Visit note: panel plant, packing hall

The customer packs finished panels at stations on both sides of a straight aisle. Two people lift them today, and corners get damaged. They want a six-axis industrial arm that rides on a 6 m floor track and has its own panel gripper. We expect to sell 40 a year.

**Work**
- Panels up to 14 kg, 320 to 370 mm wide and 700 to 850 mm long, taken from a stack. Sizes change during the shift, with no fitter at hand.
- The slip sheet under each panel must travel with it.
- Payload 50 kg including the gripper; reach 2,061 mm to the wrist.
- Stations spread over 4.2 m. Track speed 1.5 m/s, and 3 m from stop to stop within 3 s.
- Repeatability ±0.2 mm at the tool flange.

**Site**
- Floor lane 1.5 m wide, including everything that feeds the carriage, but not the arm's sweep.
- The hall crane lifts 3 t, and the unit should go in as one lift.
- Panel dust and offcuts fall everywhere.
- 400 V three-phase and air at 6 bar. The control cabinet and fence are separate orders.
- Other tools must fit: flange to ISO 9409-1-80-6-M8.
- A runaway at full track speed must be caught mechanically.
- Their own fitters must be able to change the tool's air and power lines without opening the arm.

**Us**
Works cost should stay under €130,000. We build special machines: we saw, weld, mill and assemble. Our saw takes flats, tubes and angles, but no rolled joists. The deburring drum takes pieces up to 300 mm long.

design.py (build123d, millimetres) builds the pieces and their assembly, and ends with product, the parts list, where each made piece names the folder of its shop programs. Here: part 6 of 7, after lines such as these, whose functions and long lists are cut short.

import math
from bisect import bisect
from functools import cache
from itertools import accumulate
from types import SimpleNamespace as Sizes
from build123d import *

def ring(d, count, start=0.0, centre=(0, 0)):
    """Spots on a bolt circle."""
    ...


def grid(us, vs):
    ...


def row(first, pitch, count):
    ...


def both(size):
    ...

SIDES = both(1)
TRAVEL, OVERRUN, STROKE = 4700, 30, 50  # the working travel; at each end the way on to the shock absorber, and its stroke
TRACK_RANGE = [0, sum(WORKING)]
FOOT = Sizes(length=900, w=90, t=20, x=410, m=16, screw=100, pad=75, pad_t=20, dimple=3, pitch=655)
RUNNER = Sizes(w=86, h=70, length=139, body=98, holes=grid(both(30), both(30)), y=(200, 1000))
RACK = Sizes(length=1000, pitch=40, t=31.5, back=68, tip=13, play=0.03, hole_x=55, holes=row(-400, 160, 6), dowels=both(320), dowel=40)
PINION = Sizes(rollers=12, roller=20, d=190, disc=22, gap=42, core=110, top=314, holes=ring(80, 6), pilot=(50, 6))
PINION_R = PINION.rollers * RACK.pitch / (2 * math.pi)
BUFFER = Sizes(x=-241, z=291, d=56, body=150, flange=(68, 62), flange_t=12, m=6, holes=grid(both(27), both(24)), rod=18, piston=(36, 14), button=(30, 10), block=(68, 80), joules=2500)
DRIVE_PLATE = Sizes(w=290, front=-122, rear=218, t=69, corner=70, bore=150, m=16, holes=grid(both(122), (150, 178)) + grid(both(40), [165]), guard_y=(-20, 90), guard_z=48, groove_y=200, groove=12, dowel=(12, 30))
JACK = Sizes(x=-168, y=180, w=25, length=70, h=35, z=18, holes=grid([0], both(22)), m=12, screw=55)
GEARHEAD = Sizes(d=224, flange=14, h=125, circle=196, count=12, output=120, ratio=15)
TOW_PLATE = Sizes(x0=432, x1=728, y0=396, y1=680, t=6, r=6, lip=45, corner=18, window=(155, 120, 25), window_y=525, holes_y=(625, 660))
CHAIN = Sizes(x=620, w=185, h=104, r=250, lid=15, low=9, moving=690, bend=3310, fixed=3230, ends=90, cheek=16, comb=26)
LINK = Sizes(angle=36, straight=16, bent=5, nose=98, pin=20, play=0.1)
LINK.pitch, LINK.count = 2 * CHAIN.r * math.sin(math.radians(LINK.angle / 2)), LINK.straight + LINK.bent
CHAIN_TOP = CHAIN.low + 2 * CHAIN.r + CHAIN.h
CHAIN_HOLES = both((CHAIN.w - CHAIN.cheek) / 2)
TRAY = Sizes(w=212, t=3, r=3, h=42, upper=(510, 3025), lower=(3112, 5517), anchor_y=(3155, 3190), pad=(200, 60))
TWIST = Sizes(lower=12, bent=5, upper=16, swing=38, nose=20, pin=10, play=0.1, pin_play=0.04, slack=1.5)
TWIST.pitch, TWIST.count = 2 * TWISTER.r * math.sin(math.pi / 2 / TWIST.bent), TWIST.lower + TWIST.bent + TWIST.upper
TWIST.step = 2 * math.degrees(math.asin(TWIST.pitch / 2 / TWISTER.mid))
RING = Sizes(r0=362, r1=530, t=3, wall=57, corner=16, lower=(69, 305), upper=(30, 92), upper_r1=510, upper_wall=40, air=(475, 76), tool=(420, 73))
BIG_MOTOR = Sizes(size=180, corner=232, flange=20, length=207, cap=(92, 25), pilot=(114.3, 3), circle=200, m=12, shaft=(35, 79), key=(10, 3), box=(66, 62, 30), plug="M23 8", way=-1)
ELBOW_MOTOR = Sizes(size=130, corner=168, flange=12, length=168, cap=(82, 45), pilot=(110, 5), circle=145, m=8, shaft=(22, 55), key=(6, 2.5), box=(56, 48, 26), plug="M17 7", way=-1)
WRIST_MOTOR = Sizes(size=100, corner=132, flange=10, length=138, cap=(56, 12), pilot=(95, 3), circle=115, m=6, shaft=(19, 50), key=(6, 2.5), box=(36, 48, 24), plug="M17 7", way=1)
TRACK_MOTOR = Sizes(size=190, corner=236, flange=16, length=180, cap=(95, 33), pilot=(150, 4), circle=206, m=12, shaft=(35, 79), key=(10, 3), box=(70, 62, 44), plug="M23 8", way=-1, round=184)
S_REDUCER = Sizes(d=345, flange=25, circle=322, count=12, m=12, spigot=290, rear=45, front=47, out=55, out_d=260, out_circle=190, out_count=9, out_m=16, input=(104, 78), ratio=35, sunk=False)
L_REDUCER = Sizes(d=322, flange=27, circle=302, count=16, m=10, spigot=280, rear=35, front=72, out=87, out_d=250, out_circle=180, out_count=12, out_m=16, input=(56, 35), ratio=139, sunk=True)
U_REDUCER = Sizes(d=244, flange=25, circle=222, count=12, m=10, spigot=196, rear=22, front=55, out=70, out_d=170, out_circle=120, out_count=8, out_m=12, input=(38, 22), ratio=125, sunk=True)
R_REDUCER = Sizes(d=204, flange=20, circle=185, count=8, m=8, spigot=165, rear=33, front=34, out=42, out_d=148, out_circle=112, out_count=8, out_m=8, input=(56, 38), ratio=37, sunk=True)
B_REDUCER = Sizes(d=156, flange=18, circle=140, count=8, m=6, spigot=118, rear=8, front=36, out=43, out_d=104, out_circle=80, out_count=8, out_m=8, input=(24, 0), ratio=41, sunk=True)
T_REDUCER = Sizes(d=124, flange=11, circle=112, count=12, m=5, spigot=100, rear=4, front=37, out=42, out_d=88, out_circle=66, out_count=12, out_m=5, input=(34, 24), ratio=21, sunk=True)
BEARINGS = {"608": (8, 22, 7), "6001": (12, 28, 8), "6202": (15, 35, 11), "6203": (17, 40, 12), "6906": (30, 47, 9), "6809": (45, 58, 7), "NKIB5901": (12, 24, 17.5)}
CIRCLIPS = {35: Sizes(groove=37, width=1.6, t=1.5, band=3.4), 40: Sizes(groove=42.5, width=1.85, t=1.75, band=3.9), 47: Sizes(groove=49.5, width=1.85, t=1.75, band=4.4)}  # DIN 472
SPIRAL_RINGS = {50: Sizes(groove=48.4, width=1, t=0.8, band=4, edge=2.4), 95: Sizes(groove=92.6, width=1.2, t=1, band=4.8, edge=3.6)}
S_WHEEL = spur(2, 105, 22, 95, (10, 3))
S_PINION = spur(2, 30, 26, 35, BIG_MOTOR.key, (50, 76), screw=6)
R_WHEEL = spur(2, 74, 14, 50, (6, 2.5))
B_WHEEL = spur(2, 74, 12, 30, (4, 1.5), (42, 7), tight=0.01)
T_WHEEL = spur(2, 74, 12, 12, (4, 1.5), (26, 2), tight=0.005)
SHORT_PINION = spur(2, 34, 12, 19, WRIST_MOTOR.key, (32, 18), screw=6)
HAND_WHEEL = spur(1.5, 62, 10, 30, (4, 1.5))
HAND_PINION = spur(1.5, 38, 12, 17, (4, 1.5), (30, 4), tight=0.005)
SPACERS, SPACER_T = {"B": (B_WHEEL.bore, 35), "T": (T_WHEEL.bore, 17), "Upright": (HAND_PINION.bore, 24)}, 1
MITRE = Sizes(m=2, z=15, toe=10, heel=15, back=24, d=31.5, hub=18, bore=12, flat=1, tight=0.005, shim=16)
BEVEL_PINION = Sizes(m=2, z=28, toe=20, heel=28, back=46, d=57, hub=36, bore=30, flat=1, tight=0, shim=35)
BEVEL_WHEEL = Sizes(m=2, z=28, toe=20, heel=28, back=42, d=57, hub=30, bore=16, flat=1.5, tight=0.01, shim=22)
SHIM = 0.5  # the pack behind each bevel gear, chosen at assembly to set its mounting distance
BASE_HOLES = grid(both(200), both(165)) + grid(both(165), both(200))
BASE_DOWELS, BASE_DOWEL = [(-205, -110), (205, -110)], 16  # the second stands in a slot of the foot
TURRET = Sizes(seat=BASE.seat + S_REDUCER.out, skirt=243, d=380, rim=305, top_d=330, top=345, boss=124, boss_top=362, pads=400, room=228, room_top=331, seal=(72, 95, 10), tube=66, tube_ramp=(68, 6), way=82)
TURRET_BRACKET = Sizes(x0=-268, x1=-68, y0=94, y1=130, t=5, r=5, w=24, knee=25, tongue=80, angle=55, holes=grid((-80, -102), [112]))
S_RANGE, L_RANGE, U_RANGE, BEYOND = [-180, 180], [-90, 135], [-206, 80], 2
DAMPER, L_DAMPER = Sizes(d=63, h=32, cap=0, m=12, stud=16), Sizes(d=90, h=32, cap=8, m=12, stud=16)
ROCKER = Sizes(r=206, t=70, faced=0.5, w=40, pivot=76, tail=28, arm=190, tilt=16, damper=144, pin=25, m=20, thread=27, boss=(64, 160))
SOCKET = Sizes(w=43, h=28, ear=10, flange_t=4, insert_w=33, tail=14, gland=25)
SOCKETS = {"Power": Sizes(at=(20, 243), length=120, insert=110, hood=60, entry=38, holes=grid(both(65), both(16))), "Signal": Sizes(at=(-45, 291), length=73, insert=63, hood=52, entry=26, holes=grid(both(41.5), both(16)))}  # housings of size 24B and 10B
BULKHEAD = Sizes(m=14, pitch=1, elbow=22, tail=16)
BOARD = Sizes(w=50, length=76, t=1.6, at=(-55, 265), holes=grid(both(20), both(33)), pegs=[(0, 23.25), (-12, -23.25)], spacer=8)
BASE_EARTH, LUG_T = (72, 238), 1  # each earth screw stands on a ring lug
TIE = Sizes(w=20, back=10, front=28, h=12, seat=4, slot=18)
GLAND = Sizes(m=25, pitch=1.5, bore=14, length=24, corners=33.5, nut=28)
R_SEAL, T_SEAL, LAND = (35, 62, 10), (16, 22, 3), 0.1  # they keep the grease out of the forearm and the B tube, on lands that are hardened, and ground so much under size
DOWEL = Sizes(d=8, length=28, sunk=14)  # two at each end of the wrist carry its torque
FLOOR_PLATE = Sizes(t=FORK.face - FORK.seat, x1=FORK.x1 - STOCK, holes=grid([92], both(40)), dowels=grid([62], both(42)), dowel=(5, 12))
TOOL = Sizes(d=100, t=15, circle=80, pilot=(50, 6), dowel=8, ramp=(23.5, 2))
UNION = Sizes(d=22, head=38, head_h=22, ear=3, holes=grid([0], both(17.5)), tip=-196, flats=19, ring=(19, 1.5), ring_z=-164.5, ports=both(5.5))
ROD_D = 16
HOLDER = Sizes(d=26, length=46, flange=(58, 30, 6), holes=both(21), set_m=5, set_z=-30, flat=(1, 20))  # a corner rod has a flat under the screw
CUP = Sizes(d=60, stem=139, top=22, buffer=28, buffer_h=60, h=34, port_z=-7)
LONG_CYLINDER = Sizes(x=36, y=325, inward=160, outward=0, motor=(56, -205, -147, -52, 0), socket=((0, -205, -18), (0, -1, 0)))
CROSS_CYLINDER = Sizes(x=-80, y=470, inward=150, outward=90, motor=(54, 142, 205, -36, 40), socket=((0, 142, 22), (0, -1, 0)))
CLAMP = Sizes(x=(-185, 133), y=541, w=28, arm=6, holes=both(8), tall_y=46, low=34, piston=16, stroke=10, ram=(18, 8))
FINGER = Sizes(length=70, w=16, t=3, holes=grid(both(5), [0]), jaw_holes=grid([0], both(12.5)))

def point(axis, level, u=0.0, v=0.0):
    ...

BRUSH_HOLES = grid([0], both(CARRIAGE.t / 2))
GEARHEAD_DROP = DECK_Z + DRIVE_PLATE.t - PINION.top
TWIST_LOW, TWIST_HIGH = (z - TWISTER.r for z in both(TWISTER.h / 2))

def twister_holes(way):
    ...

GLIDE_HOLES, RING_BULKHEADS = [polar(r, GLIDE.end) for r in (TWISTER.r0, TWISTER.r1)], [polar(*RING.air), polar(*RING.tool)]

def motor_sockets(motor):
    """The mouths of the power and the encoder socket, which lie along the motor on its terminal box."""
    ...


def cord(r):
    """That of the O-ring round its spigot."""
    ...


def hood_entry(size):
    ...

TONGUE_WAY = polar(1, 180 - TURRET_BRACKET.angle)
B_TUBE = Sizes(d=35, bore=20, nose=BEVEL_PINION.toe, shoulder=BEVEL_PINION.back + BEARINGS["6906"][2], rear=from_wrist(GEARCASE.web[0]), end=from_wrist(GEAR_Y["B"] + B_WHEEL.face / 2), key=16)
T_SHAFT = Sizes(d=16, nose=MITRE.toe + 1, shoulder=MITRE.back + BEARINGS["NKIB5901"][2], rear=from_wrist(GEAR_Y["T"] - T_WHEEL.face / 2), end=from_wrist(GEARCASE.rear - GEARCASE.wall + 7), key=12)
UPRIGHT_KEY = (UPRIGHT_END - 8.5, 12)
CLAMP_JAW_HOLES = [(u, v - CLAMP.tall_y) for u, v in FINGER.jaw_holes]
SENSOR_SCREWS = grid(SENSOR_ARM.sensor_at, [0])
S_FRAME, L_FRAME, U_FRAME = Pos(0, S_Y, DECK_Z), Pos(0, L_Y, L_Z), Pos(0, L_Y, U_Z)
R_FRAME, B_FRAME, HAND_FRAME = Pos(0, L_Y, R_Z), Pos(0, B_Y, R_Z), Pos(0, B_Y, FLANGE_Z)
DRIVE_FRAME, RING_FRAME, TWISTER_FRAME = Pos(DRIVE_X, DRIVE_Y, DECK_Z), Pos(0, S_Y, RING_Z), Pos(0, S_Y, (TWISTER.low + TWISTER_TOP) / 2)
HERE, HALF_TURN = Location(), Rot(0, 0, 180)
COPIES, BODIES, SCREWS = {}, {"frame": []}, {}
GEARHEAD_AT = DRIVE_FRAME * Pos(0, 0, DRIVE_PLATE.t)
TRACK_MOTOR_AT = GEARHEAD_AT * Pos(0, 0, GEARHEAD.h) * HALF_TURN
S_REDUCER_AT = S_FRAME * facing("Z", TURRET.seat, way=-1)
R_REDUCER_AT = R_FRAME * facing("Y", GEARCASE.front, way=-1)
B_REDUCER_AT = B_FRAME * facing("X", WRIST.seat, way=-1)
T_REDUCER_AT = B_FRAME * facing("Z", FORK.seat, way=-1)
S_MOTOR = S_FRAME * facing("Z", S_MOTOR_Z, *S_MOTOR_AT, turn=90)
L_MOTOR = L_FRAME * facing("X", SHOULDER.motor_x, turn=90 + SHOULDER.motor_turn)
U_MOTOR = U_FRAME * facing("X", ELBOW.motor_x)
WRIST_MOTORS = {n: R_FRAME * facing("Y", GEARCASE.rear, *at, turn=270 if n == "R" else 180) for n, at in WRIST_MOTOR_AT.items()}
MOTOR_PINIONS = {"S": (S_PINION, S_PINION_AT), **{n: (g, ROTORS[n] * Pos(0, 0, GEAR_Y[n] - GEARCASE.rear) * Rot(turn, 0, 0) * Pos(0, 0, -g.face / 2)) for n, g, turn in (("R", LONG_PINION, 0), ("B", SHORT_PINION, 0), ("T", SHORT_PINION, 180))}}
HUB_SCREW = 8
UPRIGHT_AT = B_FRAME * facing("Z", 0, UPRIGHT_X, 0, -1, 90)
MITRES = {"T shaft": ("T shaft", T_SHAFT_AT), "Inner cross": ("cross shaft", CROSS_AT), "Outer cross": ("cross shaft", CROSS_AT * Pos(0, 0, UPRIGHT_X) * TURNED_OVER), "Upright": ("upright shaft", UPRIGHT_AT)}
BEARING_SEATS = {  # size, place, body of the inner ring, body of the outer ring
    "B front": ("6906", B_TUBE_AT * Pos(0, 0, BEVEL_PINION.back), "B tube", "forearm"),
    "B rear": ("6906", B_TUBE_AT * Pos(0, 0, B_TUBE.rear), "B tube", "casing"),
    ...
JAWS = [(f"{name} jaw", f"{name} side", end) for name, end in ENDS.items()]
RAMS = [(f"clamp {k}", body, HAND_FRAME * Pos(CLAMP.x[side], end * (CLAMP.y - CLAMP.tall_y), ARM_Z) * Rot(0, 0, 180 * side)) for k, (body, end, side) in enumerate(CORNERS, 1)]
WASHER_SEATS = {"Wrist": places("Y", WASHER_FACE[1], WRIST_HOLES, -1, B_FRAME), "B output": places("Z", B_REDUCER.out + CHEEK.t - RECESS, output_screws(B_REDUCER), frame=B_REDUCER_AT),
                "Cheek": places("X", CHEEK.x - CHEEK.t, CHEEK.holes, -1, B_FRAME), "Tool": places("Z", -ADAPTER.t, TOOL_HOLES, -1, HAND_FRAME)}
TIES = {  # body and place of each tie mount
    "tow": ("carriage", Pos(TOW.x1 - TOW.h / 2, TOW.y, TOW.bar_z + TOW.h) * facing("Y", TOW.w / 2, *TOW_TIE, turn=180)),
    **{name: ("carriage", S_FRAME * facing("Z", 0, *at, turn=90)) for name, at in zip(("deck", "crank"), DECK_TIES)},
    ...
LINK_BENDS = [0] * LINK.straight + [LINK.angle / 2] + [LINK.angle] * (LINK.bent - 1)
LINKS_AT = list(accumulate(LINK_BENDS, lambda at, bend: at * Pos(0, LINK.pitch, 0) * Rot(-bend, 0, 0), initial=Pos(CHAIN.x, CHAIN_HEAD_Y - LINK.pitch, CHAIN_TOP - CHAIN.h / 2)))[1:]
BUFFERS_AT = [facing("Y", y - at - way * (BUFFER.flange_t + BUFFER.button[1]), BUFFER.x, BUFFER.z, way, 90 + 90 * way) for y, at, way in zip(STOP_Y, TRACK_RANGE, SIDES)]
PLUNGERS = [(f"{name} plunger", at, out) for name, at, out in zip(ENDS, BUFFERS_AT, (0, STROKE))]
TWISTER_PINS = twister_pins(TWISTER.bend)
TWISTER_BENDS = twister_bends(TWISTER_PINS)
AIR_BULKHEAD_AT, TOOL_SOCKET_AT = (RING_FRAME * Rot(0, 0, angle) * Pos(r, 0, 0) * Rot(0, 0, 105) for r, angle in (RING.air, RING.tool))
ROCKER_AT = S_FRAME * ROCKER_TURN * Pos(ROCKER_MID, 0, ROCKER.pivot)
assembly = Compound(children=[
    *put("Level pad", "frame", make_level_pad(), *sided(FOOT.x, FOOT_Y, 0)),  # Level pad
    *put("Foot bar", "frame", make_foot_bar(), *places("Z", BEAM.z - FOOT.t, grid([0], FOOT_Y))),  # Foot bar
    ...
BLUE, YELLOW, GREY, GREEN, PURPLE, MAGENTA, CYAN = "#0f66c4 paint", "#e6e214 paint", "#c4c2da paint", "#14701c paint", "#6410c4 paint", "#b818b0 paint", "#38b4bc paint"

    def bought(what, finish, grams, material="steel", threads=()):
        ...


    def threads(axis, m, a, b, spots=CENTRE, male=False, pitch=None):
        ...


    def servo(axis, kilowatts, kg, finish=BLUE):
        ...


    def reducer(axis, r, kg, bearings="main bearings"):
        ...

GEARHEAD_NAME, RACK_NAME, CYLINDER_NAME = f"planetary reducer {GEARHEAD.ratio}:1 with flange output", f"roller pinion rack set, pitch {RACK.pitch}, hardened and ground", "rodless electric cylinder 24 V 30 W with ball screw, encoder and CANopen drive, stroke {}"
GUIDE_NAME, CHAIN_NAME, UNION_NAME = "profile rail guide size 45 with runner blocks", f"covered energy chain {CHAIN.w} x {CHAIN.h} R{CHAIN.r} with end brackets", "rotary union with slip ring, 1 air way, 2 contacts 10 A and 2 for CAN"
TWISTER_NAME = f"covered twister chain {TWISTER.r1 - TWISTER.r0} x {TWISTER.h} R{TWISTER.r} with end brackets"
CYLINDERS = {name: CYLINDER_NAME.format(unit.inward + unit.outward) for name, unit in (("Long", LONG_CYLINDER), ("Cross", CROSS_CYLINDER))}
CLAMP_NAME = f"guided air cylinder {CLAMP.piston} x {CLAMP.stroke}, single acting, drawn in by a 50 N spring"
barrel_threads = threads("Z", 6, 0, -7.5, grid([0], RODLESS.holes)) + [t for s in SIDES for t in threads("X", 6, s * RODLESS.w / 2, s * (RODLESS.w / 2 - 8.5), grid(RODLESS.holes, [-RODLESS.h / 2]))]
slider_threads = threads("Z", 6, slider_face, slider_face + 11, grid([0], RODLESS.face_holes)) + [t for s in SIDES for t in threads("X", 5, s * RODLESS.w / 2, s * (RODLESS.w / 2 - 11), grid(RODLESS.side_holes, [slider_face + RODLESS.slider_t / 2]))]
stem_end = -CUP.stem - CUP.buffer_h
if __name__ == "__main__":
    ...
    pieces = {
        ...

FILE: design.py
        **{f"{name} washer": {"bought": f"ISO7089 M{SCREWS[f'{name} screw'][0]}"} for name in WASHER_SEATS},
        "Web screw": {"bought": "ISO4026 M8x30"}, "Hub screw": {"bought": f"ISO4026 M6x{HUB_SCREW}"}, "Grease plug": {"bought": "ISO4026 M8x8"},
        **{f"{name} set screw": {"bought": f"ISO4026 M{HOLDER.set_m}x{HOLDER.set_m + more}"} for name, more in (("Stem", 0), ("Rod", HOLDER.flat[0]))},
        "Rocker screw": bought(f"shoulder screw ISO 7379 {ROCKER.pin} x {ROCKER.t}, M{ROCKER.m}, 12.9", "blackened steel", 450, threads=threads("Z", ROCKER.m, 0, -ROCKER.thread, male=True)),
        **{name: bought(f"urethane stop buffer {d.d} x {d.h}, 90 Shore A, on a steel plate with M{d.m} stud" + f", with a bonded steel cap {d.cap} thick" * bool(d.cap), "black rubber", grams, "rubber", threads("Z", d.m, 0, -d.stud, male=True))
           for name, d, grams in (("Damper", DAMPER, 190), ("L damper", L_DAMPER, 720))},
        **{f"{name} shim": bought(f"shim ring {b.bore} x {b.shim}, pack of {SHIM}", "steel", round(3e-3 * (b.shim ** 2 - b.bore ** 2), 1)) for name, b in (("Mitre", MITRE), ("Pinion", BEVEL_PINION), ("Wheel", BEVEL_WHEEL))},
        **{f"{name} spacer": bought(f"shim ring {hole} x {d} x {SPACER_T}", "steel", round(6e-3 * SPACER_T * (d ** 2 - hole ** 2), 1)) for name, (hole, d) in SPACERS.items()},
        **{f"{name} dowel": {"bought": f"ISO2338 {DOWEL.d}x{DOWEL.length}"} for name in ("Wrist", "Cheek")},

        **{f"{name} circlip": {**bought(f"internal circlip DIN 472 {size} x {CIRCLIPS[size].t}", "blackened steel", grams, "spring steel"), "flexible": True} for name, size, grams in (("Cross", 35, 3.9), ("Upright", 40, 5.2), ("B", 47, 7.5))},
        **{f"{name} spiral ring": {**bought(f"external spiral retaining ring {g.bore} x {SPIRAL_RINGS[g.bore].t}, single turn", "blackened steel", grams, "spring steel"), "flexible": True} for name, g, grams in (("S", S_WHEEL, 11), ("R", R_WHEEL, 4))},
        "Union O-ring": {"bought": "ORING {}x{}".format(*UNION.ring)},
        **{f"{name} dowel": {"bought": f"ISO2338 {d}x{length}"} for name, d, length in (
            ("Base", BASE_DOWEL, 40), ("Stop", BASE_DOWEL, 40), ("Tool", TOOL.dowel, 20), ("Rack", DOWEL.d, RACK.dowel), ("Drive", *DRIVE_PLATE.dowel), ("Floor", *FLOOR_PLATE.dowel))},
        **{name: bought(f"parallel key DIN 6885 A {key[0]} x {key[0]} x {length}", "steel", round(0.005 * key[0] ** 2 * length, 1)) for name, key, length in (("B key", B_WHEEL.key, B_TUBE.key), ("T key", T_WHEEL.key, T_SHAFT.key), ("Upright key", HAND_PINION.key, UPRIGHT_KEY[1]))},
        **{f"{name} bearing {ring_}": bought(f"needle roller and ball bearing {size}, C3" if size == "NKIB5901" else f"sealed ball bearing {size}-2RS, C3", "steel", round(share * 3.8e-3 * (BEARINGS[size][1] ** 2 - BEARINGS[size][0] ** 2) * BEARINGS[size][2], 1))
           for name, (size, *_) in BEARING_SEATS.items() for ring_, share in (("inner", 0.3), ("outer", 0.7))},
        **servo("Track", 4.4, 26, MAGENTA), **servo("S", 4.4, 24), **servo("L", 4.4, 24), **servo("U", 2, 9.5), **servo("R", 0.9, 5), **servo("B", 0.9, 5), **servo("T", 0.9, 5),
        # Forearm, wrist and 50 kg tilt the R reducer with 610 N m at rest, 1340 in a cycle and 2370 at U's peak
        **reducer("S", S_REDUCER, 55), **reducer("L", L_REDUCER, 44), **reducer("U", U_REDUCER, 22), **reducer("R", R_REDUCER, 8.5, "crossed-roller main bearing for 1500 N m of tilt, 3000 at peak,"), **reducer("B", B_REDUCER, 4), **reducer("T", T_REDUCER, 2.4),
        **{f"{axis} O-ring": bought(f"O-ring {r.spigot} x {cord(r)} NBR", "black rubber", round(3e-3 * r.spigot * cord(r) ** 2, 1), "rubber NBR") for axis, r in zip("SLURBT", (S_REDUCER, L_REDUCER, U_REDUCER, R_REDUCER, B_REDUCER, T_REDUCER))},
        **{f"{axis} seal": bought("radial shaft seal {} x {} x {} NBR".format(*size), "black rubber", grams, "rubber NBR") for axis, size, grams in (("S", TURRET.seal, 35), ("R", R_SEAL, 25), ("T", T_SEAL, 1.3))},
        "Harness bush": bought(f"push-in cable bush for a {TURRET.tube} bore", "black plastic", 45, "PA6"),
        **{name: bought("grease nipple DIN 71412 A M8", "zinc steel", 5, threads=threads("Z", 8, 0, -6, male=True)) for name in ("S nipple", "R nipple")},
        **{name: bought(f"straight bevel gear, module {b.m}, {b.z} teeth, case-hardened and lapped in pairs", "steel", grams) for b, grams, names in (
            (BEVEL_PINION, 130, ("B bevel pinion", "B bevel wheel")), (MITRE, 25, [f"{name} mitre" for name in MITRES])) for name in names},
        "Gearhead case": bought(GEARHEAD_NAME, "#b8682c paint", 22000, threads=threads("Z", TRACK_MOTOR.m, GEARHEAD.h, GEARHEAD.h - 26, ring(TRACK_MOTOR.circle, 4, 45))),
        "Gearhead output": bought(GEARHEAD_NAME, "steel", 10000, threads=threads("Z", 12, -GEARHEAD_DROP, 32 - GEARHEAD_DROP, PINION.holes)),
        "Gearhead input": bought(GEARHEAD_NAME, "steel", 1500),
        "Rack": bought(RACK_NAME, "steel", 15500), "Roller pinion": bought(RACK_NAME, "steel", 13000),
        "Rail": bought(GUIDE_NAME, "steel", 21000), "Runner block": bought(GUIDE_NAME, "steel", 2800, threads=threads("Z", 12, RUNNER.h, RUNNER.h - 19, RUNNER.holes)),
        **{name: bought(f"hydraulic shock absorber with flange and return spring, stroke {STROKE}, {BUFFER.joules} J", finish, grams) for name, finish, grams in (("Buffer", "blackened steel", 2300), ("Buffer plunger", "steel", 300))},
        "Rack brush": bought("block brush 38 x 20 with nylon bristles 40 long", "black plastic", 15, "PA6", threads("X", 4, 0, 9, BRUSH_HOLES)),
        "Limit switch": bought("inductive overtravel switch 24 V PNP normally closed, 10 mm range, with lead", "black plastic", 60, "PBT-GF30"),
        "Chain link": bought(CHAIN_NAME, "#14701c plastic", 1000, "PA6-GF30"),
        "Chain head": bought(CHAIN_NAME, "#14701c plastic", 1300, "PA6-GF30", threads("Z", 8, CHAIN.h / 2, CHAIN.h / 2 - 20, grid(CHAIN_HOLES, TOW_PLATE.holes_y))),
        "Chain anchor": bought(CHAIN_NAME, "#14701c plastic", 500, "PA6-GF30"),
        **{f"Twister {name}": bought(TWISTER_NAME, "#1c9014 plastic", grams, "PA6-GF30") for name, grams in (("link", 115), ("lid", 35))},
        **{f"Twister {name}": bought(TWISTER_NAME, "#1c9014 plastic", 200, "PA6-GF30", threads("Z", 6, TWIST_LOW, TWIST_LOW + 14, twister_holes(way))) for name, way in (("anchor", -1), ("head", 1))},
        "Board spacer": bought("hexagon spacer M3 x 8, male and female", "brass", 2, "brass", threads("Z", 3, 0, -6, male=True) + threads("Z", 3, BOARD.spacer, 2)),
        "Power socket": bought("modular heavy-duty panel socket, size 24B: 8 poles 690 V 40 A for S and L, 32 poles 400 V 16 A", "#7c8084 paint", 330, "aluminium"),
        "Signal socket": bought("heavy-duty panel socket, size 10B: 42 poles 250 V 10 A", "#7c8084 paint", 170, "aluminium"),
        **{f"{name} hood": bought(f"heavy-duty plug, size {size}, in a hood with side entry", "#7c8084 paint", grams, "aluminium") for name, size, grams in (("Power", "24B", 390), ("Signal", "10B", 220))},
        "Locking lever": bought("locking lever for heavy-duty housings, a stainless spring clip", "steel", 14),
        "Air bulkhead": bought("push-in bulkhead elbow for 6 mm hose, M14 x 1", "nickel", 30, "brass", threads("Z", BULKHEAD.m, 0, -BULKHEAD.tail, male=True, pitch=BULKHEAD.pitch)),
        "Tool socket": bought("M12 power panel feed-through, L-coded, 4 poles 16 A, screened, M14 x 1", "nickel", 25, "brass", threads("Z", BULKHEAD.m, 0, -8, male=True, pitch=BULKHEAD.pitch)),
        "Cable gland": bought("cable gland M25 x 1.5 with a multi-hole seal", "black plastic", 18, "PA6", threads("Z", GLAND.m, 0, -8, male=True, pitch=GLAND.pitch)),
        "Earth lock washer": bought("serrated lock washer DIN 6798 A6.4", "zinc steel", 0.4),
        "Tie mount": bought("screw-on cable tie mount for M6", "black plastic", 9, "PA6"),
        "Union stator": bought(UNION_NAME, "steel", 190), "Union rotor": bought(UNION_NAME, "steel", 140),
        "Valve block": bought("valve terminal 24 V with CANopen and an M12 power inlet: one 5/2 valve, four ejectors each with check valve and vacuum switch, four drive ports each fused at 3 A, and a sensor port limited to 0.5 A", "#50545c plastic", 620, "aluminium"),
        **{name: bought(f"flanged shaft holder {ROD_D}", "#30c020 paint", 55, "aluminium", threads("Y", HOLDER.set_m, HOLDER.d / 2, ROD_D / 2, [(0, HOLDER.set_z)])) for name in ("Cup holder", "Rod holder")},
        "Cup stem": bought("sprung level compensator for suction cups, M12", "#30c020 paint", 240, threads=threads("Z", 12, stem_end, stem_end - 8, male=True)),
        "Suction cup": bought(f"bellows suction cup {CUP.d} NBR, M12", "#6410c4 plastic", 30, "rubber NBR", threads("Z", 12, 0, -8)),
        **{f"{name} cylinder": bought(what, MAGENTA, 1450, "aluminium", barrel_threads) for name, what in CYLINDERS.items()},
        **{f"{name} slider": bought(what, MAGENTA, 350, "aluminium", slider_threads) for name, what in CYLINDERS.items()},
        "Guide bush": bought(f"linear bushing {ROD_D} in pillow block", "black anodised aluminium", 190, "aluminium"),
        "Edge clamp": bought(CLAMP_NAME, "#20c8c4 paint", 230, "aluminium", threads("Z", 4, 0, -9, grid(CLAMP.holes, [0])) + threads("Z", 3, -CLAMP.low, 7 - CLAMP.low, CLAMP_JAW_HOLES)),
        "Clamp ram": bought(CLAMP_NAME, "steel", 45, threads=threads("Z", 3, -CLAMP.low - FINGER.t, 7 - CLAMP.low - FINGER.t, FINGER.holes)),
        "Panel sensor": bought("diffuse photo sensor 24 V PNP with lead", "black plastic", 25, "PBT-GF30", threads("Z", 3, 0, -8, SENSOR_SCREWS)),
    }

    pieces["Foot bar"]["threads"] = threads("Z", FOOT.m, FOOT.t, 0, grid(both(FOOT.x), [0]))
    pieces["Ring floor"]["threads"] = threads("Z", BULKHEAD.m, 0, -RING.t, RING_BULKHEADS, pitch=BULKHEAD.pitch) + threads("Z", 5, 0, -RING.t, GLIDE_HOLES)

    def named(*names):
        """All copies of each piece; the name of one copy, or of a group, stands for itself."""
        return [copy for name in names for copy in ([f"{name}-{k + 1}" for k in range(len(COPIES[name]))] if name in COPIES else [name])]

    def spot(copy):
        name, number = copy.rsplit("-", 1)
        return COPIES[name][int(number) - 1]

    def joined(how, names, *hosts):
        """Joins each copy to the nearest of its hosts."""
        return [[copy, min(named(*hosts), key=lambda host: (spot(host).position - spot(copy).position).length), how] for copy in named(names)]

    # ======== Joins. Keys and flats carry the gears' torque; their fits only hold them on
    (LOW_RAILS, TOP_RAILS), (LOW_SILLS, TOP_SILLS) = ((tuple(copies[:2]), tuple(copies[2:])) for copies in (named("Stand rail"), named("Stand sill")))
    joins = [
        *[join for flange in ("Beam flange-1", "Beam flange-2") for join in joined("weld", "Foot bar", flange)],
        *joined("weld", "Beam flange", "Beam web"), *joined("weld", "Stiffener", "Beam web"),
        *joined("weld", "Lifting lug", "Beam web"), *joined("weld", "Lifting lug", "Beam flange-1", "Beam flange-2"), *joined("weld", "Lifting lug", "Beam flange-3", "Beam flange-4"),
        *[join for member in ("End member", "Brace") for web in named("Beam web") for join in joined("weld", member, web)],
        *joined("weld", "Left seat", "Beam flange-3"), *joined("weld", "Right seat", "Beam flange-4"), *[[a, b, "weld"] for seats in (named("Left seat"), named("Right seat")) for a, b in zip(seats, seats[1:])],
        *joined("weld", "Anchor strap", "Beam flange-1", "Beam flange-2"), *joined("weld", "Anchor strap", "Beam flange-3", "Beam flange-4"), *joined("weld", "Anchor rib", "Anchor strap"),
        *joined("weld", "Cover post", "Left seat", "Right seat"), *joined("weld", "Cover post", "Skirt plate"), *joined("weld", "Switch shelf", "Left seat"),
        *[[rail, f"Floor strap-{k}", "weld"] for rail in LOW_RAILS for k in (1, 2, 3)], *[["Lower tray-1", f"Floor strap-{k}", "weld"] for k in (4, 5, 6)], *joined("weld", "Anchor pad", "Lower tray"), *joined("weld", "Stand tie", "Floor strap"),
        *[[rail, sill, "weld"] for rails, sills in ((LOW_RAILS, LOW_SILLS), (TOP_RAILS, TOP_SILLS)) for rail in rails for sill in sills],
        *joined("weld", "Stand leg", *LOW_SILLS), *joined("weld", "Stand leg", *TOP_SILLS), *[[copy, "Upper tray-1", "weld"] for copy in (*TOP_RAILS, *TOP_SILLS, "Tray ramp-1")], *joined("weld", "Buffer block", "Carriage plate"),
        *[[f"Tow {a}-1", f"Tow {b}-1", "weld"] for a, b in (("foot", "post"), ("post", "bar"), ("bar", "upright"), ("upright", "plate"))],
        *[join for name in ("Ring post", "Ring arm", "Ring outer wall", "Ring inner wall") for join in joined("weld", name, "Ring floor")],
        *[join for name in ("Ring crank", "Ring upper wall", "Ring ramp") for join in joined("weld", name, "Ring upper floor")],
        *joined("press", "Base dowel", "Carriage plate"), *joined("press", "Tool dowel", "Tool flange"), *joined("press", "S seal", "Turret"), *joined("press", "Nose cap", "Wrist body"),
        *joined("press", "Wrist dowel", "Forearm"), *joined("press", "Cheek dowel", "Fork"), *joined("press", "Floor dowel", "Fork"), *joined("press", "Rack dowel", "Right seat"), *joined("press", "Stop dowel", "Left seat"), *joined("press", "Drive dowel", "Carriage plate"),
        *joined("press", "Harness bush", "S carrier"), *joined("press", "R seal", "Forearm"), *joined("press", "T seal", "B tube"), *joined("press", "Steady bush", "T shaft"),
        *[[lever, f"{name} {part}-1", "clamp"] for lever, name in zip(named("Locking lever"), ("Power", "Power", "Signal", "Signal")) for part in ("socket", "hood")],
        *[[f"{a}-1", f"{b}-1", "press"] for a, b in (
            ("B wheel", "B tube"), ("T wheel", "T shaft"), ("Hand wheel", "T input"), ("Hand pinion", "Upright shaft"),
            ("B bevel pinion", "B tube"), ("B bevel wheel", "B input"), ("T shaft mitre", "T shaft"), ("Inner cross mitre", "Cross shaft"), ("Outer cross mitre", "Cross shaft"), ("Upright mitre", "Upright shaft"))],
        *[[f"{name} bearing {ring_}-1", f"{seat}-1", "press"] for name, seats in (
            ("B front", ("B tube", "Wrist body")), ("B rear", ["B tube"]), ("T front", ("T shaft", "B tube")), ("T rear", ["T shaft"]), ("Cross inner", ("Cross shaft", "Wrist body")),
            ("Cross outer", ["Cross shaft"]), ("Fork", ("Wrist body", "Fork")), ("Upright top", ("Upright shaft", "Fork")), ("Upright low", ("Upright shaft", "Fork"))) for ring_, seat in zip(("inner", "outer"), seats)],
    ]

    # ======== Motion
    X, Y, Z = [1, 0, 0], [0, 1, 0], [0, 0, 1]
    LEFT, FRONT, BELOW = [-1, 0, 0], [0, -1, 0], [0, 0, -1]

    def hinge(name, on, moves, frame, axis, span=None):
        return {"name": name, "type": "hinge", "on": on, "moves": moves, "at": list(frame.position), "axis": axis, **({"range": span} if span else {})}

    def slide(name, on, moves, copy, axis, span):
        return {"name": name, "type": "slide", "on": on, "moves": moves, "at": list(spot(copy).position), "axis": axis, "range": span}

    def geared(follows, drive, ratio, follower, driver, unit=True):
        return {"follows": follows, "drive": drive, "ratio": ratio, "between": [named(follower)[0], named(driver)[0]], **({"unit": True} if unit else {})}

    GRIPPER_SLIDES = [(name, f"{kind} cylinder-{k}", f"{kind} slider-{k}") for k, (jaw, side, _) in enumerate(JAWS, 1) for name, kind in ((jaw, "Long"), (side, "Cross"))]
    JAW_RANGE, SIDE_RANGE = ([-unit.outward, unit.inward] for unit in (LONG_CYLINDER, CROSS_CYLINDER))
    CLAMP_SLIDES = [(ram, f"Edge clamp-{k}", f"Clamp ram-{k}") for k, (ram, _, _) in enumerate(RAMS, 1)]
    # The robot works inside a fence with gate switches, which is left out; its controller keeps the arm off the bed, the guard and the floor
    joints = [
        slide("track", "frame", "carriage", "Runner block-1", Y, TRACK_RANGE),
        hinge("S", "carriage", "turret", S_FRAME, Z, S_RANGE),
        hinge("L", "turret", "lower arm", L_FRAME, X, L_RANGE),
        hinge("U", "lower arm", "casing", U_FRAME, X, U_RANGE),
        hinge("R", "casing", "forearm", R_FRAME, Y, [-360, 360]),
        hinge("B", "forearm", "fork", B_FRAME, X, [-215, 35]),
        hinge("T", "fork", "hand", HAND_FRAME, Z, [-360, 360]),
        *[slide(jaw, "hand", jaw, f"Long slider-{k}", [0, -end, 0], JAW_RANGE) for k, (jaw, _, end) in enumerate(JAWS, 1)],
        *[slide(side, jaw, side, f"Cross slider-{k}", LEFT, SIDE_RANGE) for k, (jaw, side, _) in enumerate(JAWS, 1)],
        *[slide(ram, body, ram, f"Clamp ram-{k}", BELOW, [0, CLAMP.stroke]) for k, (ram, body, _) in enumerate(RAMS, 1)],
        *[{**slide(body, "carriage", body, f"Buffer plunger-{k}", list(Plane(at).z_dir), [-out, STROKE - out]), "holds_by": "load"} for k, (body, at, out) in enumerate(PLUNGERS, 1)],
        *[hinge(name, on, name, frame, axis) for name, on, frame, axis in (
            ("pinion", "carriage", GEARHEAD_AT, Z), ("track rotor", "carriage", TRACK_MOTOR_AT, Z), ("S wheel", "turret", S_REDUCER_AT, Z), ("S rotor", "turret", S_MOTOR, Z), ("L rotor", "turret", L_MOTOR, X),
            ("U rotor", "casing", U_MOTOR, X), ("R wheel", "casing", R_REDUCER_AT, Y), *[(f"{n} rotor", "casing", at, Y) for n, at in WRIST_MOTORS.items()], ("B tube", "casing", BEARING_SEATS["B rear"][1], Y),
            ("T shaft", "casing", BEARING_SEATS["T rear"][1], Y), ("B input", "forearm", B_REDUCER_AT, X), ("cross shaft", "forearm", BEARING_SEATS["Cross inner"][1], X), ("upright shaft", "fork", UPRIGHT_AT, Z), ("T input", "fork", T_REDUCER_AT, Z))],
        *[{**hinge(f"link {k + 1}", f"link {k}" if k else "carriage", f"link {k + 1}", at, LEFT, [-bend, LINK.angle - bend]), "limp": True} for k, (at, bend) in enumerate(zip(LINKS_AT, LINK_BENDS))],
        # The twister chain is pinned in its anchor on the ring tray and in its head under the turret's driver
        *[{**hinge(f"twister {k + 1}", f"twister {k}" if k else "carriage", f"twister {k + 1}", TWISTER_FRAME * Pos(pin), list(pin.normalized()), [round(-bend, 3) + 0, round(TWIST.swing - bend, 3)]), "limp": True}
          for k, (pin, bend) in enumerate(zip(TWISTER_PINS[1:], TWISTER_BENDS))],
        {**hinge("rocker", "carriage", "rocker", ROCKER_AT, list(Plane(ROCKER_AT).x_dir), [-2 * ROCKER.tilt, 0]), "holds_by": "load"},
    ]
    WRIST_STAGE = -R_WHEEL.z / SHORT_PINION.z
    couples = [
        geared("pinion", "track", -math.degrees(1 / PINION_R), "Roller pinion", "Rack"), geared("track rotor", "pinion", GEARHEAD.ratio, "Gearhead input", "Gearhead output"),
        geared("S wheel", "S", -S_REDUCER.ratio, "S input", "S carrier"), geared("S rotor", "S wheel", -S_WHEEL.z / S_PINION.z, "S pinion", "S wheel", False),
        geared("L rotor", "L", L_REDUCER.ratio, "L input", "L carrier"), geared("U rotor", "U", -U_REDUCER.ratio, "U input", "U carrier"),
        geared("R wheel", "R", R_REDUCER.ratio, "R input", "R carrier"), geared("R rotor", "R wheel", WRIST_STAGE, "Long pinion", "R wheel", False),
        geared("B input", "B", B_REDUCER.ratio, "B input", "B carrier"), geared("B tube", "B input", 1, "B bevel pinion", "B bevel wheel", False), geared("B rotor", "B tube", WRIST_STAGE, "Short pinion-1", "B wheel", False),
        geared("T input", "T", T_REDUCER.ratio, "T input", "T carrier"), geared("upright shaft", "T input", -HAND_WHEEL.z / HAND_PINION.z, "Hand pinion", "Hand wheel", False),
        geared("cross shaft", "upright shaft", -1, "Outer cross mitre", "Upright mitre", False), geared("T shaft", "cross shaft", -1, "T shaft mitre", "Inner cross mitre", False), geared("T rotor", "T shaft", WRIST_STAGE, "Short pinion-2", "T wheel", False),
    ]
    drives = [
        *[{"joint": joint, "by": named(f"{joint.title()} motor", f"{joint.title()} rotor"), "rated": rated, "peak": peak, "speed": speed, "brake": True, **({"with": other} if other else {})} for joint, rated, peak, speed, other in (
            ("track", 4900, 12000, 1500, None), ("S", 1960, 4900, 180, None), ("L", 3300, 8250, 178, None), ("U", 1350, 3350, 178, None), ("R", 265, 660, 250, None), ("B", 245, 610, 250, "R"), ("T", 167, 410, 360, "B"))],
        *[{"joint": joint, "by": [cylinder, slider_], "rated": 100, "peak": 150, "speed": 120} for joint, cylinder, slider_ in GRIPPER_SLIDES],
        *[{"joint": joint, "by": [cylinder, ram], "rated": 50, "peak": 60, "speed": 100} for joint, cylinder, ram in CLAMP_SLIDES],
    ]
    stops = [
        *[{"joint": "track", "at": at, "between": [f"Buffer plunger-{k}", f"Stop block-{k}"]} for k, at in enumerate(TRACK_RANGE, 1)],
        *[{"joint": body, "at": at - out, "between": [f"Buffer plunger-{k}", f"Buffer-{k}"]} for k, (body, _, out) in enumerate(PLUNGERS, 1) for at in (0, STROKE)],
        *[{"joint": "rocker", "at": at, "between": ["Stop rocker-1", f"Damper-{k}"]} for k, at in enumerate((0, -2 * ROCKER.tilt), 1)],
        *[{"joint": joint, "at": at, "between": [slider_, cylinder]} for joint, cylinder, slider_ in GRIPPER_SLIDES for at in (JAW_RANGE if joint.endswith("jaw") else SIDE_RANGE)],
        *[{"joint": joint, "at": at, "between": pair} for k, (joint, cylinder, ram) in enumerate(CLAMP_SLIDES, 1) for at, pair in ((0, [f"Clamp finger-{k}", f"Clamp jaw-{k}"]), (CLAMP.stroke, [ram, cylinder]))],
    ]

    # ======== Order of assembly
    def fit(way, travel, *names):
        """One step for each name; a tuple of names goes in together."""
        return [{"put": named(*name) if isinstance(name, tuple) else named(name), "from": way, "travel": travel} for name in names]

    def one_by_one(way, travel, *names):
        return fit(way, travel, *named(*names))

    def led(name, *path):
        return [{"put": named(name), "path": list(path)}]

    def driven(*names, travel=None):
        """Screws and the like go in along their own axes."""
        steps = []
        for name in names:
            ways = {}
            for copy in named(name):
                ways.setdefault(tuple(round(c, 3) + 0 for c in Plane(spot(copy)).z_dir), []).append(copy)
            steps += [{"put": copies, "from": list(way), "travel": travel or SCREWS[copies[0].rsplit("-", 1)[0]][1] + 5} for way, copies in ways.items()]
        return steps

    def outward(copy, axis_along_y):
        offset = spot(copy).position - axis_along_y.position
        return [round(3 * offset.X), 0, round(3 * offset.Z)]

    def keyed(name):
        seat = Plane(spot(f"{name}-1"))
        return led(name, list(seat.x_dir * 3), list(seat.z_dir * 30))

    def group(name, *steps):
        return [{"group": name, "steps": [step for some in steps for step in some]}]

    def motor(axis):
        return tuple(f"{axis} {part}" for part in ("motor", "rotor", "brake", "encoder"))

    def gearing(axis):
        return tuple(f"{axis} {part}" for part in ("case", "carrier", "input"))

    def rings(name):
        return f"{name} bearing inner", f"{name} bearing outer"

    def tie_copy(name, kind="mount"):
        return f"Tie {kind}-{list(TIES).index(name) + 1}"

    def tied(*names):
        return [step for name in names for step in driven(tie_copy(name), tie_copy(name, "screw"), travel=17)]

    def brushed(k):
        """The brush before the pinion, or the one behind it, on its arm."""
        pair = (2 * k - 1, 2 * k)
        return fit(BELOW, 20, f"Brush arm-{k}") + driven(*[f"Brush arm screw-{n}" for n in pair]) + fit(X, 20, f"Rack brush-{k}") + driven(*[f"Brush screw-{n}" for n in pair])

    def on_side(name, side):
        return [copy for copy in named(name) if spot(copy).position.X * side > 0]

    def both_sides(travel, name):
        return [{"put": on_side(name, side), "from": [side, 0, 0], "travel": travel} for side in SIDES]

    def geared_motor(axis, pinion, way, travel):
        return group(f"{axis} drive", fit(Z, 10, motor(axis)), fit([-c for c in way], 80, pinion), driven(f"Hub screw-{list(MOTOR_PINIONS).index(axis) + 1}", travel=10)) + fit(way, travel, f"@{axis} drive") + driven(f"{axis} motor screw")

    order = [
        *fit(Z, 30, "Level pad"),
        *group("bed", fit(Z, 30, "Foot bar"), fit(Z, 80, ("Beam flange-1", "Beam flange-2"), "Beam web"), fit(Z, 140, "End member", "Brace", "Stiffener", "Lifting lug"), fit(Z, 30, ("Beam flange-3", "Beam flange-4")), one_by_one(Z, 40, "Left seat", "Right seat"),
               both_sides(100, "Anchor strap"), both_sides(100, "Anchor rib"), both_sides(30, "Cover post"), one_by_one(Z, 110, "Skirt plate"), fit(Z, 40, "Switch shelf"),
               both_sides(50, "Lock nut"), [{"put": on_side("Level screw", side), "path": [[0, 0, FOOT.screw - 25], [50 * side, 0, 0]]} for side in SIDES]),
        *fit(Z, 60, "@bed"),
        *one_by_one(Z, 130, "Rail"), *driven("Rail screw"), *one_by_one(Z, 130, "Rack"), *driven("Rack screw"), *driven("Rack dowel", travel=50), *tied("switch 1", "switch 2", "earth"), *fit(Z, 60, "Limit switch"), *driven("Switch screw"), *driven("Earth lock washer-1", "Earth screw-1", travel=15),
        *group("stand", fit(Z, 10, ("Floor strap", "Anchor pad")), fit(Z, 50, "Stand tie", LOW_RAILS, LOW_SILLS, "Stand leg", TOP_SILLS, TOP_RAILS, "Upper tray", "Tray ramp", "Lower tray")), *fit(Z, 60, "@stand"), *driven("Stand tie screw"), *fit(Z, 60, "Chain anchor"), *driven("Chain anchor screw", travel=110),
        *group("carriage", fit(Z, 10, "Carriage plate"), fit(BELOW, 30, "Buffer block", "Runner block", "Switch dog"), driven("Runner screw", "Dog screw"), brushed(2), fit(Z, 25, "Base dowel", "Drive dowel"), tied("deck", "crank"),
               group("tow arm", fit(Z, 20, "Tow foot", "Tow post", "Tow bar", "Tow upright", "Tow plate")), fit(Z, 20, "@tow arm"), driven("Tow screw"), tied("tow"),
               group("ring tray", fit(Z, 20, ("Ring post", "Ring arm"), "Ring floor", "Ring outer wall", "Ring inner wall"), fit(Z, 70, "Glide strip", "Air bulkhead", "Tool socket", "Twister anchor"), driven("Glide screw", "Twister anchor screw")), fit(Z, 150, "@ring tray"),
               group("upper ring tray", fit(Z, 20, "Ring crank", "Ring upper floor", "Ring upper wall", "Ring ramp")), fit(Z, 20, "@upper ring tray"), driven("Ring screw"), *[fit(list(Plane(at).z_dir), 170, (f"Buffer-{k}", f"Buffer plunger-{k}")) for k, at in enumerate(BUFFERS_AT, 1)], driven("Buffer screw")),
        *fit(FRONT, 1250, "@carriage"), *fit(Z, 130, "Stop dowel", "Stop block"), *driven("Stop screw"),
        *led("Chain head", [0, 100, 0], [0, 0, 50], [300, 0, 0]), *driven("Chain screw"),
        *[{"put": [link], "in_place": "opened"} for link in named("Chain link")],  # each link's ears spring over the pins of the one before
        *group("travel drive", fit(Z, 10, "Drive plate"), brushed(1), fit(Z, 110, ("Gearhead case", "Gearhead output", "Gearhead input")), driven("Gearhead screw", travel=140), fit(BELOW, 20, "Roller pinion"), driven("Pinion screw"), fit(Z, 90, motor("Track")), driven("Track motor screw"), tied("drive")),
        *led("@travel drive", [-35, 0, 0], [0, 0, 12], [0, -260, 0]), *fit(Z, 20, "Jack block"), *driven("Jack block screw"), *fit(LEFT, 20, "Jack nut"), *driven("Jack screw", travel=JACK.screw + 5), *driven("Drive plate screw"),
        *group("swivel", fit(Z, 10, "Turret"), fit(BELOW, 90, "S seal"), driven("S nipple", "Grease plug-1", "Grease plug-2", travel=10), fit(Z, 20, "Turret bracket"), driven("Turret bracket screw"), driven("L damper", travel=20),
               group("S gearing", fit(Z, 10, gearing("S")), fit(Z, 120, "S O-ring", "S wheel", "S spiral ring")), fit(BELOW, 120, "@S gearing"), driven("S case screw"),
               group("base", fit(Z, 10, "Base"), driven("Damper-1", "Damper-2", travel=20), fit(Z, 130, "Board spacer", "Backup board"), driven("Board screw"), led(tie_copy("base"), [0, 30, 0], [0, 0, 130]), driven(tie_copy("base", "screw"), "Earth lock washer-2", "Earth screw-2", travel=130),
                     fit(FRONT, 75, "Stop rocker"), driven("Rocker screw", travel=100)),
               fit(BELOW, 110, "@base"), driven("S output screw"), led("Harness bush", [0, 0, 24], [-10, 55, 0], [0, 0, 340]),
               group("lid", fit(Z, 10, "Base lid"), fit(Z, 20, "Power socket", "Signal socket"), driven("Socket screw")), led("@lid", [0, 0, 30], [0, 150, 0]), driven("Lid screw"),
               group("L gearing", fit(Z, 10, gearing("L")), fit(X, 45, "L O-ring")), fit(LEFT, 90, "@L gearing"), driven("L case screw")),
        *led("@swivel", [0, 0, 215], [0, -20, 0], [0, 0, 220]), *[step for copy, (x, y) in zip(named("Base screw"), BASE_HOLES) for step in led(copy, [0, 0, 60], [x / 8, y / 8, 0], [0, 0, 700])],
        *led("Power hood", [0, 0, 15], [80, 0, 0], [0, 0, 500]), *led("Signal hood", [0, 0, 15], [0, 10, 0], [0, 0, 500]), *[step for lever, way in zip(named("Locking lever"), (45, -20, 65, -20)) for step in led(lever, [way, 0, 0], [0, 0, 500])],
        *group("driver", fit(Z, 10, "Rear driver"), fit(BELOW, 20, "Twister head"), driven("Twister head screw")), *fit(Z, 60, "@driver"), *driven("Driver screw"), *fit(Y, 20, "Harness mast"), *driven("Mast screw"), *tied("mast", "turret", "driver"),
        *[{"put": [part], "in_place": "opened"} for part in named("Twister link", "Twister lid")],
        *geared_motor("S", "S pinion", Z, 140),
        *fit(X, 85, motor("L")), *driven("L motor screw"),
        *fit(LEFT, 110, "Lower arm"), *driven("L output screw"), *tied("arm low", "arm high"), *driven("Damper-3", "Damper-4", travel=20),
        *group("elbow", fit(Z, 10, "Casing"), driven("R nipple", "Grease plug-3", "Grease plug-4", "Grease plug-5", travel=12), fit(Y, 20, "Casing bracket"), driven("Casing bracket screw"), tied("casing", "post"),
               group("U gearing", fit(Z, 10, gearing("U")), fit(X, 50, "U O-ring")), fit(LEFT, 55, "@U gearing"), driven("U case screw"), fit(X, 90, motor("U")), driven("U motor screw")),
        *fit(X, 50, "@elbow"), *driven("U output screw"),
        *group("forearm", fit(Z, 10, "Forearm"), fit(Y, 20, "R seal", gearing("R")), driven("R output screw"), fit(Y, 60, "R O-ring"), fit(Y, 25, "R wheel", "R spiral ring"), tied("forearm"),
               group("wrist body", fit(Z, 10, "Wrist body"), fit(FRONT, 110, rings("B front"), "B circlip")), driven("Wrist dowel", travel=20), fit(FRONT, 20, "@wrist body"), driven("Wrist washer", travel=10), driven("Wrist screw"),
               group("B shaft", fit(Z, 10, "B tube"), fit(FRONT, 30, rings("T front")), group("web", fit(Z, 10, "Bearing web"), fit(FRONT, 15, rings("B rear"))), fit(Y, 35, "@web", "B spacer"), keyed("B key"), fit(Y, 30, "B wheel")), fit(Y, 860, "@B shaft"),
               group("inner shaft", fit(Z, 10, "T shaft"), fit(FRONT, 470, "Steady bush")), fit(Y, 890, "@inner shaft"), fit(Y, 40, "T seal"), keyed("T key"), fit(Y, 30, "T wheel", "T spacer", rings("T rear")),
               fit(FRONT, 90, "Pinion shim", "B bevel pinion", "Mitre shim-1", "T shaft mitre"), fit(FRONT, 10, "Nose cap", "Grease plug-6"), driven("Grease plug-7", travel=12),
               group("cross", fit(Z, 10, "Cross shaft"), fit(LEFT, 20, "Mitre shim-2", "Inner cross mitre"), fit(X, 75, rings("Cross inner"))), fit(X, 50, "@cross"), fit(X, 65, "Cross circlip", "Mitre shim-3", "Outer cross mitre", rings("Cross outer")),
               group("B gearing", fit(Z, 10, gearing("B")), fit(X, 40, "B O-ring", "Wheel shim", "B bevel wheel")), fit(LEFT, 40, "@B gearing"), driven("B case screw"),
               group("fork", fit(Z, 10, "Fork"), driven("Grease plug-8", "Grease plug-9", travel=12), fit(BELOW, 15, "Floor dowel"), fit(LEFT, 10, rings("Fork")), fit(Z, 110, ("Union stator", "Union rotor")), driven("Union screw")), fit(X, 200, "@fork"),
               driven("Cheek dowel", travel=20), fit(LEFT, 20, "Fork cheek", "B output washer", "Cheek washer"), driven("B output screw", "Cheek screw"), driven("Cable gland", travel=12),
               group("upright", fit(Z, 10, "Upright shaft"), fit(Z, 40, rings("Upright top"), "Mitre shim-4", "Upright mitre"), fit(BELOW, 35, rings("Upright low"), "Upright spacer"), keyed("Upright key")), fit(BELOW, 110, "@upright"), fit(BELOW, 25, "Upright circlip", "Hand pinion"),
               fit(BELOW, 100, "Floor plate"), driven("Floor plate screw"), group("T gearing", fit(Z, 10, gearing("T")), fit(Z, 20, "T O-ring", "Hand wheel")), fit(BELOW, 100, "@T gearing"), driven("T case screw"),
               fit(X, 15, "Side cover"), driven("Side cover screw"), driven("Grease plug-10", "Grease plug-11", travel=12),
               fit(BELOW, 45, "Union O-ring", "Tool flange"), driven("T output screw"), fit(BELOW, 12, "Tool dowel")),
        *fit(FRONT, 130, "@forearm"), *[step for copy in named("R case screw") for step in led(copy, [0, -40, 0], outward(copy, R_FRAME))], *driven("Web screw", travel=45),
        *geared_motor("T", "Short pinion-2", Y, 60), *geared_motor("B", "Short pinion-1", Y, 60), *geared_motor("R", "Long pinion", Y, 95),

        *group("gripper", fit(Z, 10, "Wrist adapter"), fit(Z, 80, "Cross web"), driven("Adapter screw"), fit(LEFT, 15, "Left side plate"), fit(X, 15, "Right side plate"), driven("Side plate screw"),
               group("deck", fit(Z, 10, "Gripper deck"), fit(Z, 50, "Valve block", "Cup holder"), driven("Valve screw", "Cup holder screw"), tied("front jaw", "front side", "rear jaw", "rear side"), fit(BELOW, 70, "Cup stem"), driven("Stem set screw", travel=10), fit(BELOW, 15, "Suction cup")),
               fit(BELOW, 50, "@deck"), driven("Deck screw"), fit(BELOW, 15, "Guide bush"), driven("Bush screw"),
               fit(BELOW, 15, ("Long cylinder", "Long slider")), driven("Long cylinder screw"),
               group("jaws", fit(Z, 10, "Jaw plate"), fit(BELOW, 15, ("Cross cylinder", "Cross slider")), driven("Cross cylinder screw"), fit(Z, 15, "Rod plate"), driven("Rod plate screw"), fit(Z, 50, "Rod holder", "Rod support"), driven("Rod holder screw", "Support screw"),
                     group("clamps", fit(Z, 10, ("Edge clamp", "Clamp ram")), fit(BELOW, 20, "Clamp jaw"), driven("Clamp jaw screw"), fit(BELOW, 20, "Clamp finger"), driven("Finger screw"), fit(Z, 40, ("Long clamp arm", "Short clamp arm")), driven("Clamp screw"), fit(Z, 15, "Corner rod"), driven("Arm screw")),
                     fit(BELOW, 50, "@clamps"), driven("Rod set screw", travel=10), fit(Z, 15, "Sensor arm"), driven("Sensor arm screw"), fit(X, 30, "Panel sensor"), driven("Sensor screw")),
               fit(BELOW, 60, "@jaws"), driven("Jaw screw"), led("Guide rod-1", [0, 240, 0], [0, 0, -60]), led("Guide rod-2", [0, -240, 0], [0, 0, -60]), driven("Guide rod screw")),
        *fit(BELOW, 50, "@gripper", "Tool washer"), *driven("Tool screw"),
        *fit(Z, 420, "Drive guard"), *driven("Guard screw"), *fit(Z, 20, "Rail cover"), *driven("Cover screw"),
    ]

    # ======== Harnesses. All supplies come from the controller's cabinet, which holds their breakers and fuses and is left out:
    #   400 V from seven servo amplifiers, cut by the stop button's two contactors: at rated torque track, S and L take 15.4 A, U 7.7 A, R, B and T 3.6 A each, and for seconds 2.5 times that
    #   24 V from seven brake outputs, 1 A each, in the motors' own cables; 5 V 0.15 A and a serial pair from each amplifier to its encoder; while it is off the backup board feeds the arm's six, and a cell in the cabinet the track's
    #   24 V 5.5 A, fused at 10 A, and a CAN pair, through the twister chain and the union's slip ring, to the valve terminal, which feeds the four electric cylinders (1.25 A each) and the panel sensor through protected ports. With all of them at work
    #   the 2.5 mm2 pair loses 1.05 V in its 12 m, and plugs and slip ring 0.2 V; the supply is set to 25 V. 24 V and one safe input for each limit switch; air at 6 bar
    AXES = {"S": (BIG_MOTOR, S_MOTOR, 4, 15.4), "L": (BIG_MOTOR, L_MOTOR, 4, 15.4), "U": (ELBOW_MOTOR, U_MOTOR, 1.5, 7.7), **{n: (WRIST_MOTOR, at, 0.75, 3.6) for n, at in WRIST_MOTORS.items()}}
    HOSE, THIN_HOSE = {"kind": "PU hose 6x4", "d": 6}, {"kind": "PU hose 4x2.5", "d": 4}
    BACKED_CABLE = {"kind": "6x0.25 screened robot cable, twisted pairs", "d": 6.1}  # its third pair is the backup battery's
    # Up to the ring tray the tool's cable is a hybrid of a 2.5 mm2 pair and a twisted CAN pair of 0.34 mm2, named by its thinnest, simplified. On the arm its power goes on in two single cores, which bear the twist
    TOOL_CABLE, DRIVE_CABLE = {"kind": "4x0.34 screened robot cable, twisted pairs", "d": 8.6}, {"kind": "4x0.25 robot cable, twisted pairs", "d": 4.7}
    CAN_CABLE, CAN_CORES = {"kind": "2x0.34 screened robot cable, twisted pair", "d": 5.2}, [("CanH", "white", 0.05), ("CanL", "black", 0.05)]
    # The L-coded M12 plugs (IEC 61076-2-111) have +24 V on pin 1 and 0 V on pin 3, like the drives' M8 plugs; the CAN pair takes the other two
    TOOL_CORES, CAN_PINS = [("Tool+24V", "brown 2.5 mm2", 5.5), CAN_CORES[0], ("Tool0V", "blue 2.5 mm2", 5.5), CAN_CORES[1]], (2, 4)
    DRIVE_CORES = [("Tool+24V", "brown", 1.25), CAN_CORES[0], ("Tool0V", "blue", 1.25), CAN_CORES[1]]
    SENSOR_CORES = [("+24V", "brown", 0.05), ("0V", "blue", 0.05), ("Out", "black", 0.01)]

    def power_cores(axis, mm2, amps):
        phases = [(axis + phase, colour, mm2, amps) for phase, colour in (("U", "brown"), ("V", "black"), ("W", "grey"))]
        return [*phases, ("PE", "green-yellow", mm2, 0), (f"{axis}Brake+", "red", 0.5, 1), (f"{axis}Brake-", "white", 0.5, 1)]

    def encoder_cores(axis):
        return [(f"{axis}+5V", "brown", 0.15), (f"{axis}0V", "white", 0.15), (f"{axis}Data+", "green", 0.02), (f"{axis}Data-", "yellow", 0.02)]

    def battery_cores(axis, minus="BAT-"):
        return [(f"BAT{axis}", "pink", 0.01), (minus, "grey", 0.01)]

    def cable(kind, start, finish, cores=(), first=1, pins=None):
        """first: the number that the finish's pin 1 has at the start; pins: those of its cores, where it shares a plug."""
        pins = pins or range(1, len(cores) + 1)
        return {**kind, "from": start, "to": finish, **({"cores": [[net, str(first + pin - 1), str(pin), *rest] for pin, (net, *rest) in zip(pins, cores)]} if cores else {})}

    def placed(frame, xyz):
        return [round(c, 2) + 0 for c in (frame * Pos(xyz)).position]

    def run(frame, *way, **words):
        """Ends and holds, free lengths, and the spots in the frame along which the fitter leads it."""
        return {"via": [placed(frame, item) if type(item) is tuple else item for item in way], **words}

    def end_on(copy, by, frame, xyz, out, **words):
        return {"on": named(copy)[0], "by": by, "at": placed(frame, xyz), "out": placed(Rot(*frame.orientation), out), **words}

    def tie_on(copy, frame, xyz, along, **words):
        return {"tie": named(copy)[0], "at": placed(frame, xyz), "along": placed(Rot(*frame.orientation), along), **words}

    def mount(name, bundle, **words):
        return tie_on(tie_copy(name), TIES[name][1], (TIE.slot, 0, TIE.h + bundle / 2), X, **words)

    def motor_plugs(axis, unit, frame):
        return {f"{axis}_{name}": end_on(f"{axis} motor", plug, frame, mouth, (0, 0, unit.way), keyed=f"marked {axis}") for name, (plug, mouth) in zip(("power", "encoder"), motor_sockets(unit).items())}

    def earth_lug(k, out):
        return end_on(f"Earth screw-{k}", "ring M6", spot(f"Earth screw-{k}"), (0, 0, -LUG_T), out, row=Z, after=f"Earth screw-{k}")

    def socket_back(name, count):
        frame, back, pitch = spot(f"{name} socket-1"), -SOCKET.tail, SOCKETS[name].insert / 11
        pins = {str(k): placed(frame, (u, v, back)) for k, (u, v) in enumerate(grid(row(-4.5 * pitch, pitch, 10), row(-10.5, 7, 4))[:count], 1)}
        return end_on(f"{name} socket", "spring", frame, (0, 0, back), BELOW, pins=pins, after="Socket screw-1")

    POWER_CORES = [(net, f"{colour} {max(mm2, 1.5)} mm2", amps) for axis, (_, _, *sizes) in AXES.items() for net, colour, mm2, amps in power_cores(axis, *sizes)] + [("PE", "green-yellow 4 mm2", 0)]
    SIGNAL_CORES = [core for axis in AXES for core in encoder_cores(axis)]
    FEED_D, COMB_TIE = 38, 30
    COMB_Z = (CHAIN.low + CHAIN_TOP) / 2 - CHAIN.comb + FEED_D / 2
    feed = {
        "name": "Feed", "after": "Signal hood-1",
        "ends": {"inlet": {"by": "open", "at": [CHAIN.x, TRAY.lower[0], COMB_Z - CHAIN.r], "out": Y},
                 **{name.lower(): end_on(f"{name} socket", "heavy-duty", spot(f"{name} hood-1"), hood_entry(SOCKETS[name]), X, drawn=f"{name} hood-1", amps=amps, keyed="housing size") for name, amps in (("Power", 40), ("Signal", 10))},
                 "air": end_on("Air bulkhead", "fitting", AIR_BULKHEAD_AT, (0, 0, -BULKHEAD.tail), BELOW), "tool": end_on("Tool socket", "M12 power 4", TOOL_SOCKET_AT, (0, 0, -BULKHEAD.tail - 4), BELOW), **motor_plugs("Track", TRACK_MOTOR, TRACK_MOTOR_AT)},
        "holds": {"anchor": tie_on("Chain anchor", HERE, (CHAIN.x, CHAIN.fixed - COMB_TIE, COMB_Z - CHAIN.r), Y), "comb": tie_on("Chain head", HERE, (CHAIN.x, CHAIN.moving - COMB_TIE, COMB_Z + CHAIN.r), Y),
                  "tow": mount("tow", FEED_D), "deck": mount("deck", 33), "drive": mount("drive", 21, after=tie_copy("drive", "screw")), "crank": mount("crank", 13, after=tie_copy("crank", "screw"))},
        "runs": [run(HERE, "inlet", 89, "anchor"),
                 run(HERE, "anchor", round(2 * CHAIN.bend - CHAIN.fixed - CHAIN.moving + 2 * COMB_TIE + math.pi * CHAIN.r), "comb", chain=True),
                 run(HERE, "comb", 255, (580, 572, 556), "tow", 380, (305, 570, 470), "deck", cover="ties"),
                 run(S_FRAME, "deck", 420, (252, 100, 70), (226, 168, 135), (165, 232, 182), "power"),
                 run(S_FRAME, "deck", 525, (252, 100, 70), (226, 168, 130), (165, 250, 160), (90, 290, 190), "signal"),
                 run(S_FRAME, "deck", 330, (252, 100, 40), (215, 175, 45), "crank", cover="ties"),
                 run(S_FRAME, "crank", 315, (205, 360, 30), (170, 430, 40), (120, 460, 70), "air"), run(S_FRAME, "crank", 245, (205, 345, 20), (170, 390, 15), (130, 402, 35), "tool"),
                 run(HERE, "tow", 790, (320, 535, 490), (150, 485, 420), (30, 380, 420), "drive", cover="ties"),
                 run(HERE, "drive", 192, (-14, 56, 470), "Track_power"), run(HERE, "drive", 260, (-16, 55, 448), (-20, -2, 500), "Track_encoder")],
        # The power cable is a hybrid with cores of 1.5 and 4 mm2, named by its thinnest
        "cables": [cable({"kind": "37x1.5 screened robot cable", "d": 23.5}, "inlet", "power", POWER_CORES), cable({"kind": "24x0.25 screened robot cable, twisted pairs", "d": 10.4}, "inlet", "signal", SIGNAL_CORES, 41),
                   cable({"kind": "6x4 screened robot cable", "d": 14.2}, "inlet", "Track_power", [(net, colour, amps) for net, colour, _, amps in power_cores("Track", 4, 15.4)], 81),
                   cable(BACKED_CABLE, "inlet", "Track_encoder", encoder_cores("Track") + battery_cores("Track", "TrackBAT-"), 91), cable(TOOL_CABLE, "inlet", "tool", TOOL_CORES, 101), cable(HOSE, "inlet", "air")],
    }
    TONGUE = Plane(point("X", TURRET_BRACKET.x0 + TURRET_BRACKET.w / 2, TURRET_BRACKET.knee, TURRET.top), x_dir=(0, *TONGUE_WAY), z_dir=(0, TONGUE_WAY[1], -TONGUE_WAY[0])).location
    OVER_SHOULDER = (8, 30, 795), (15, -50, 815), (25, -130, 760)
    arm = {
        "name": "Arm",
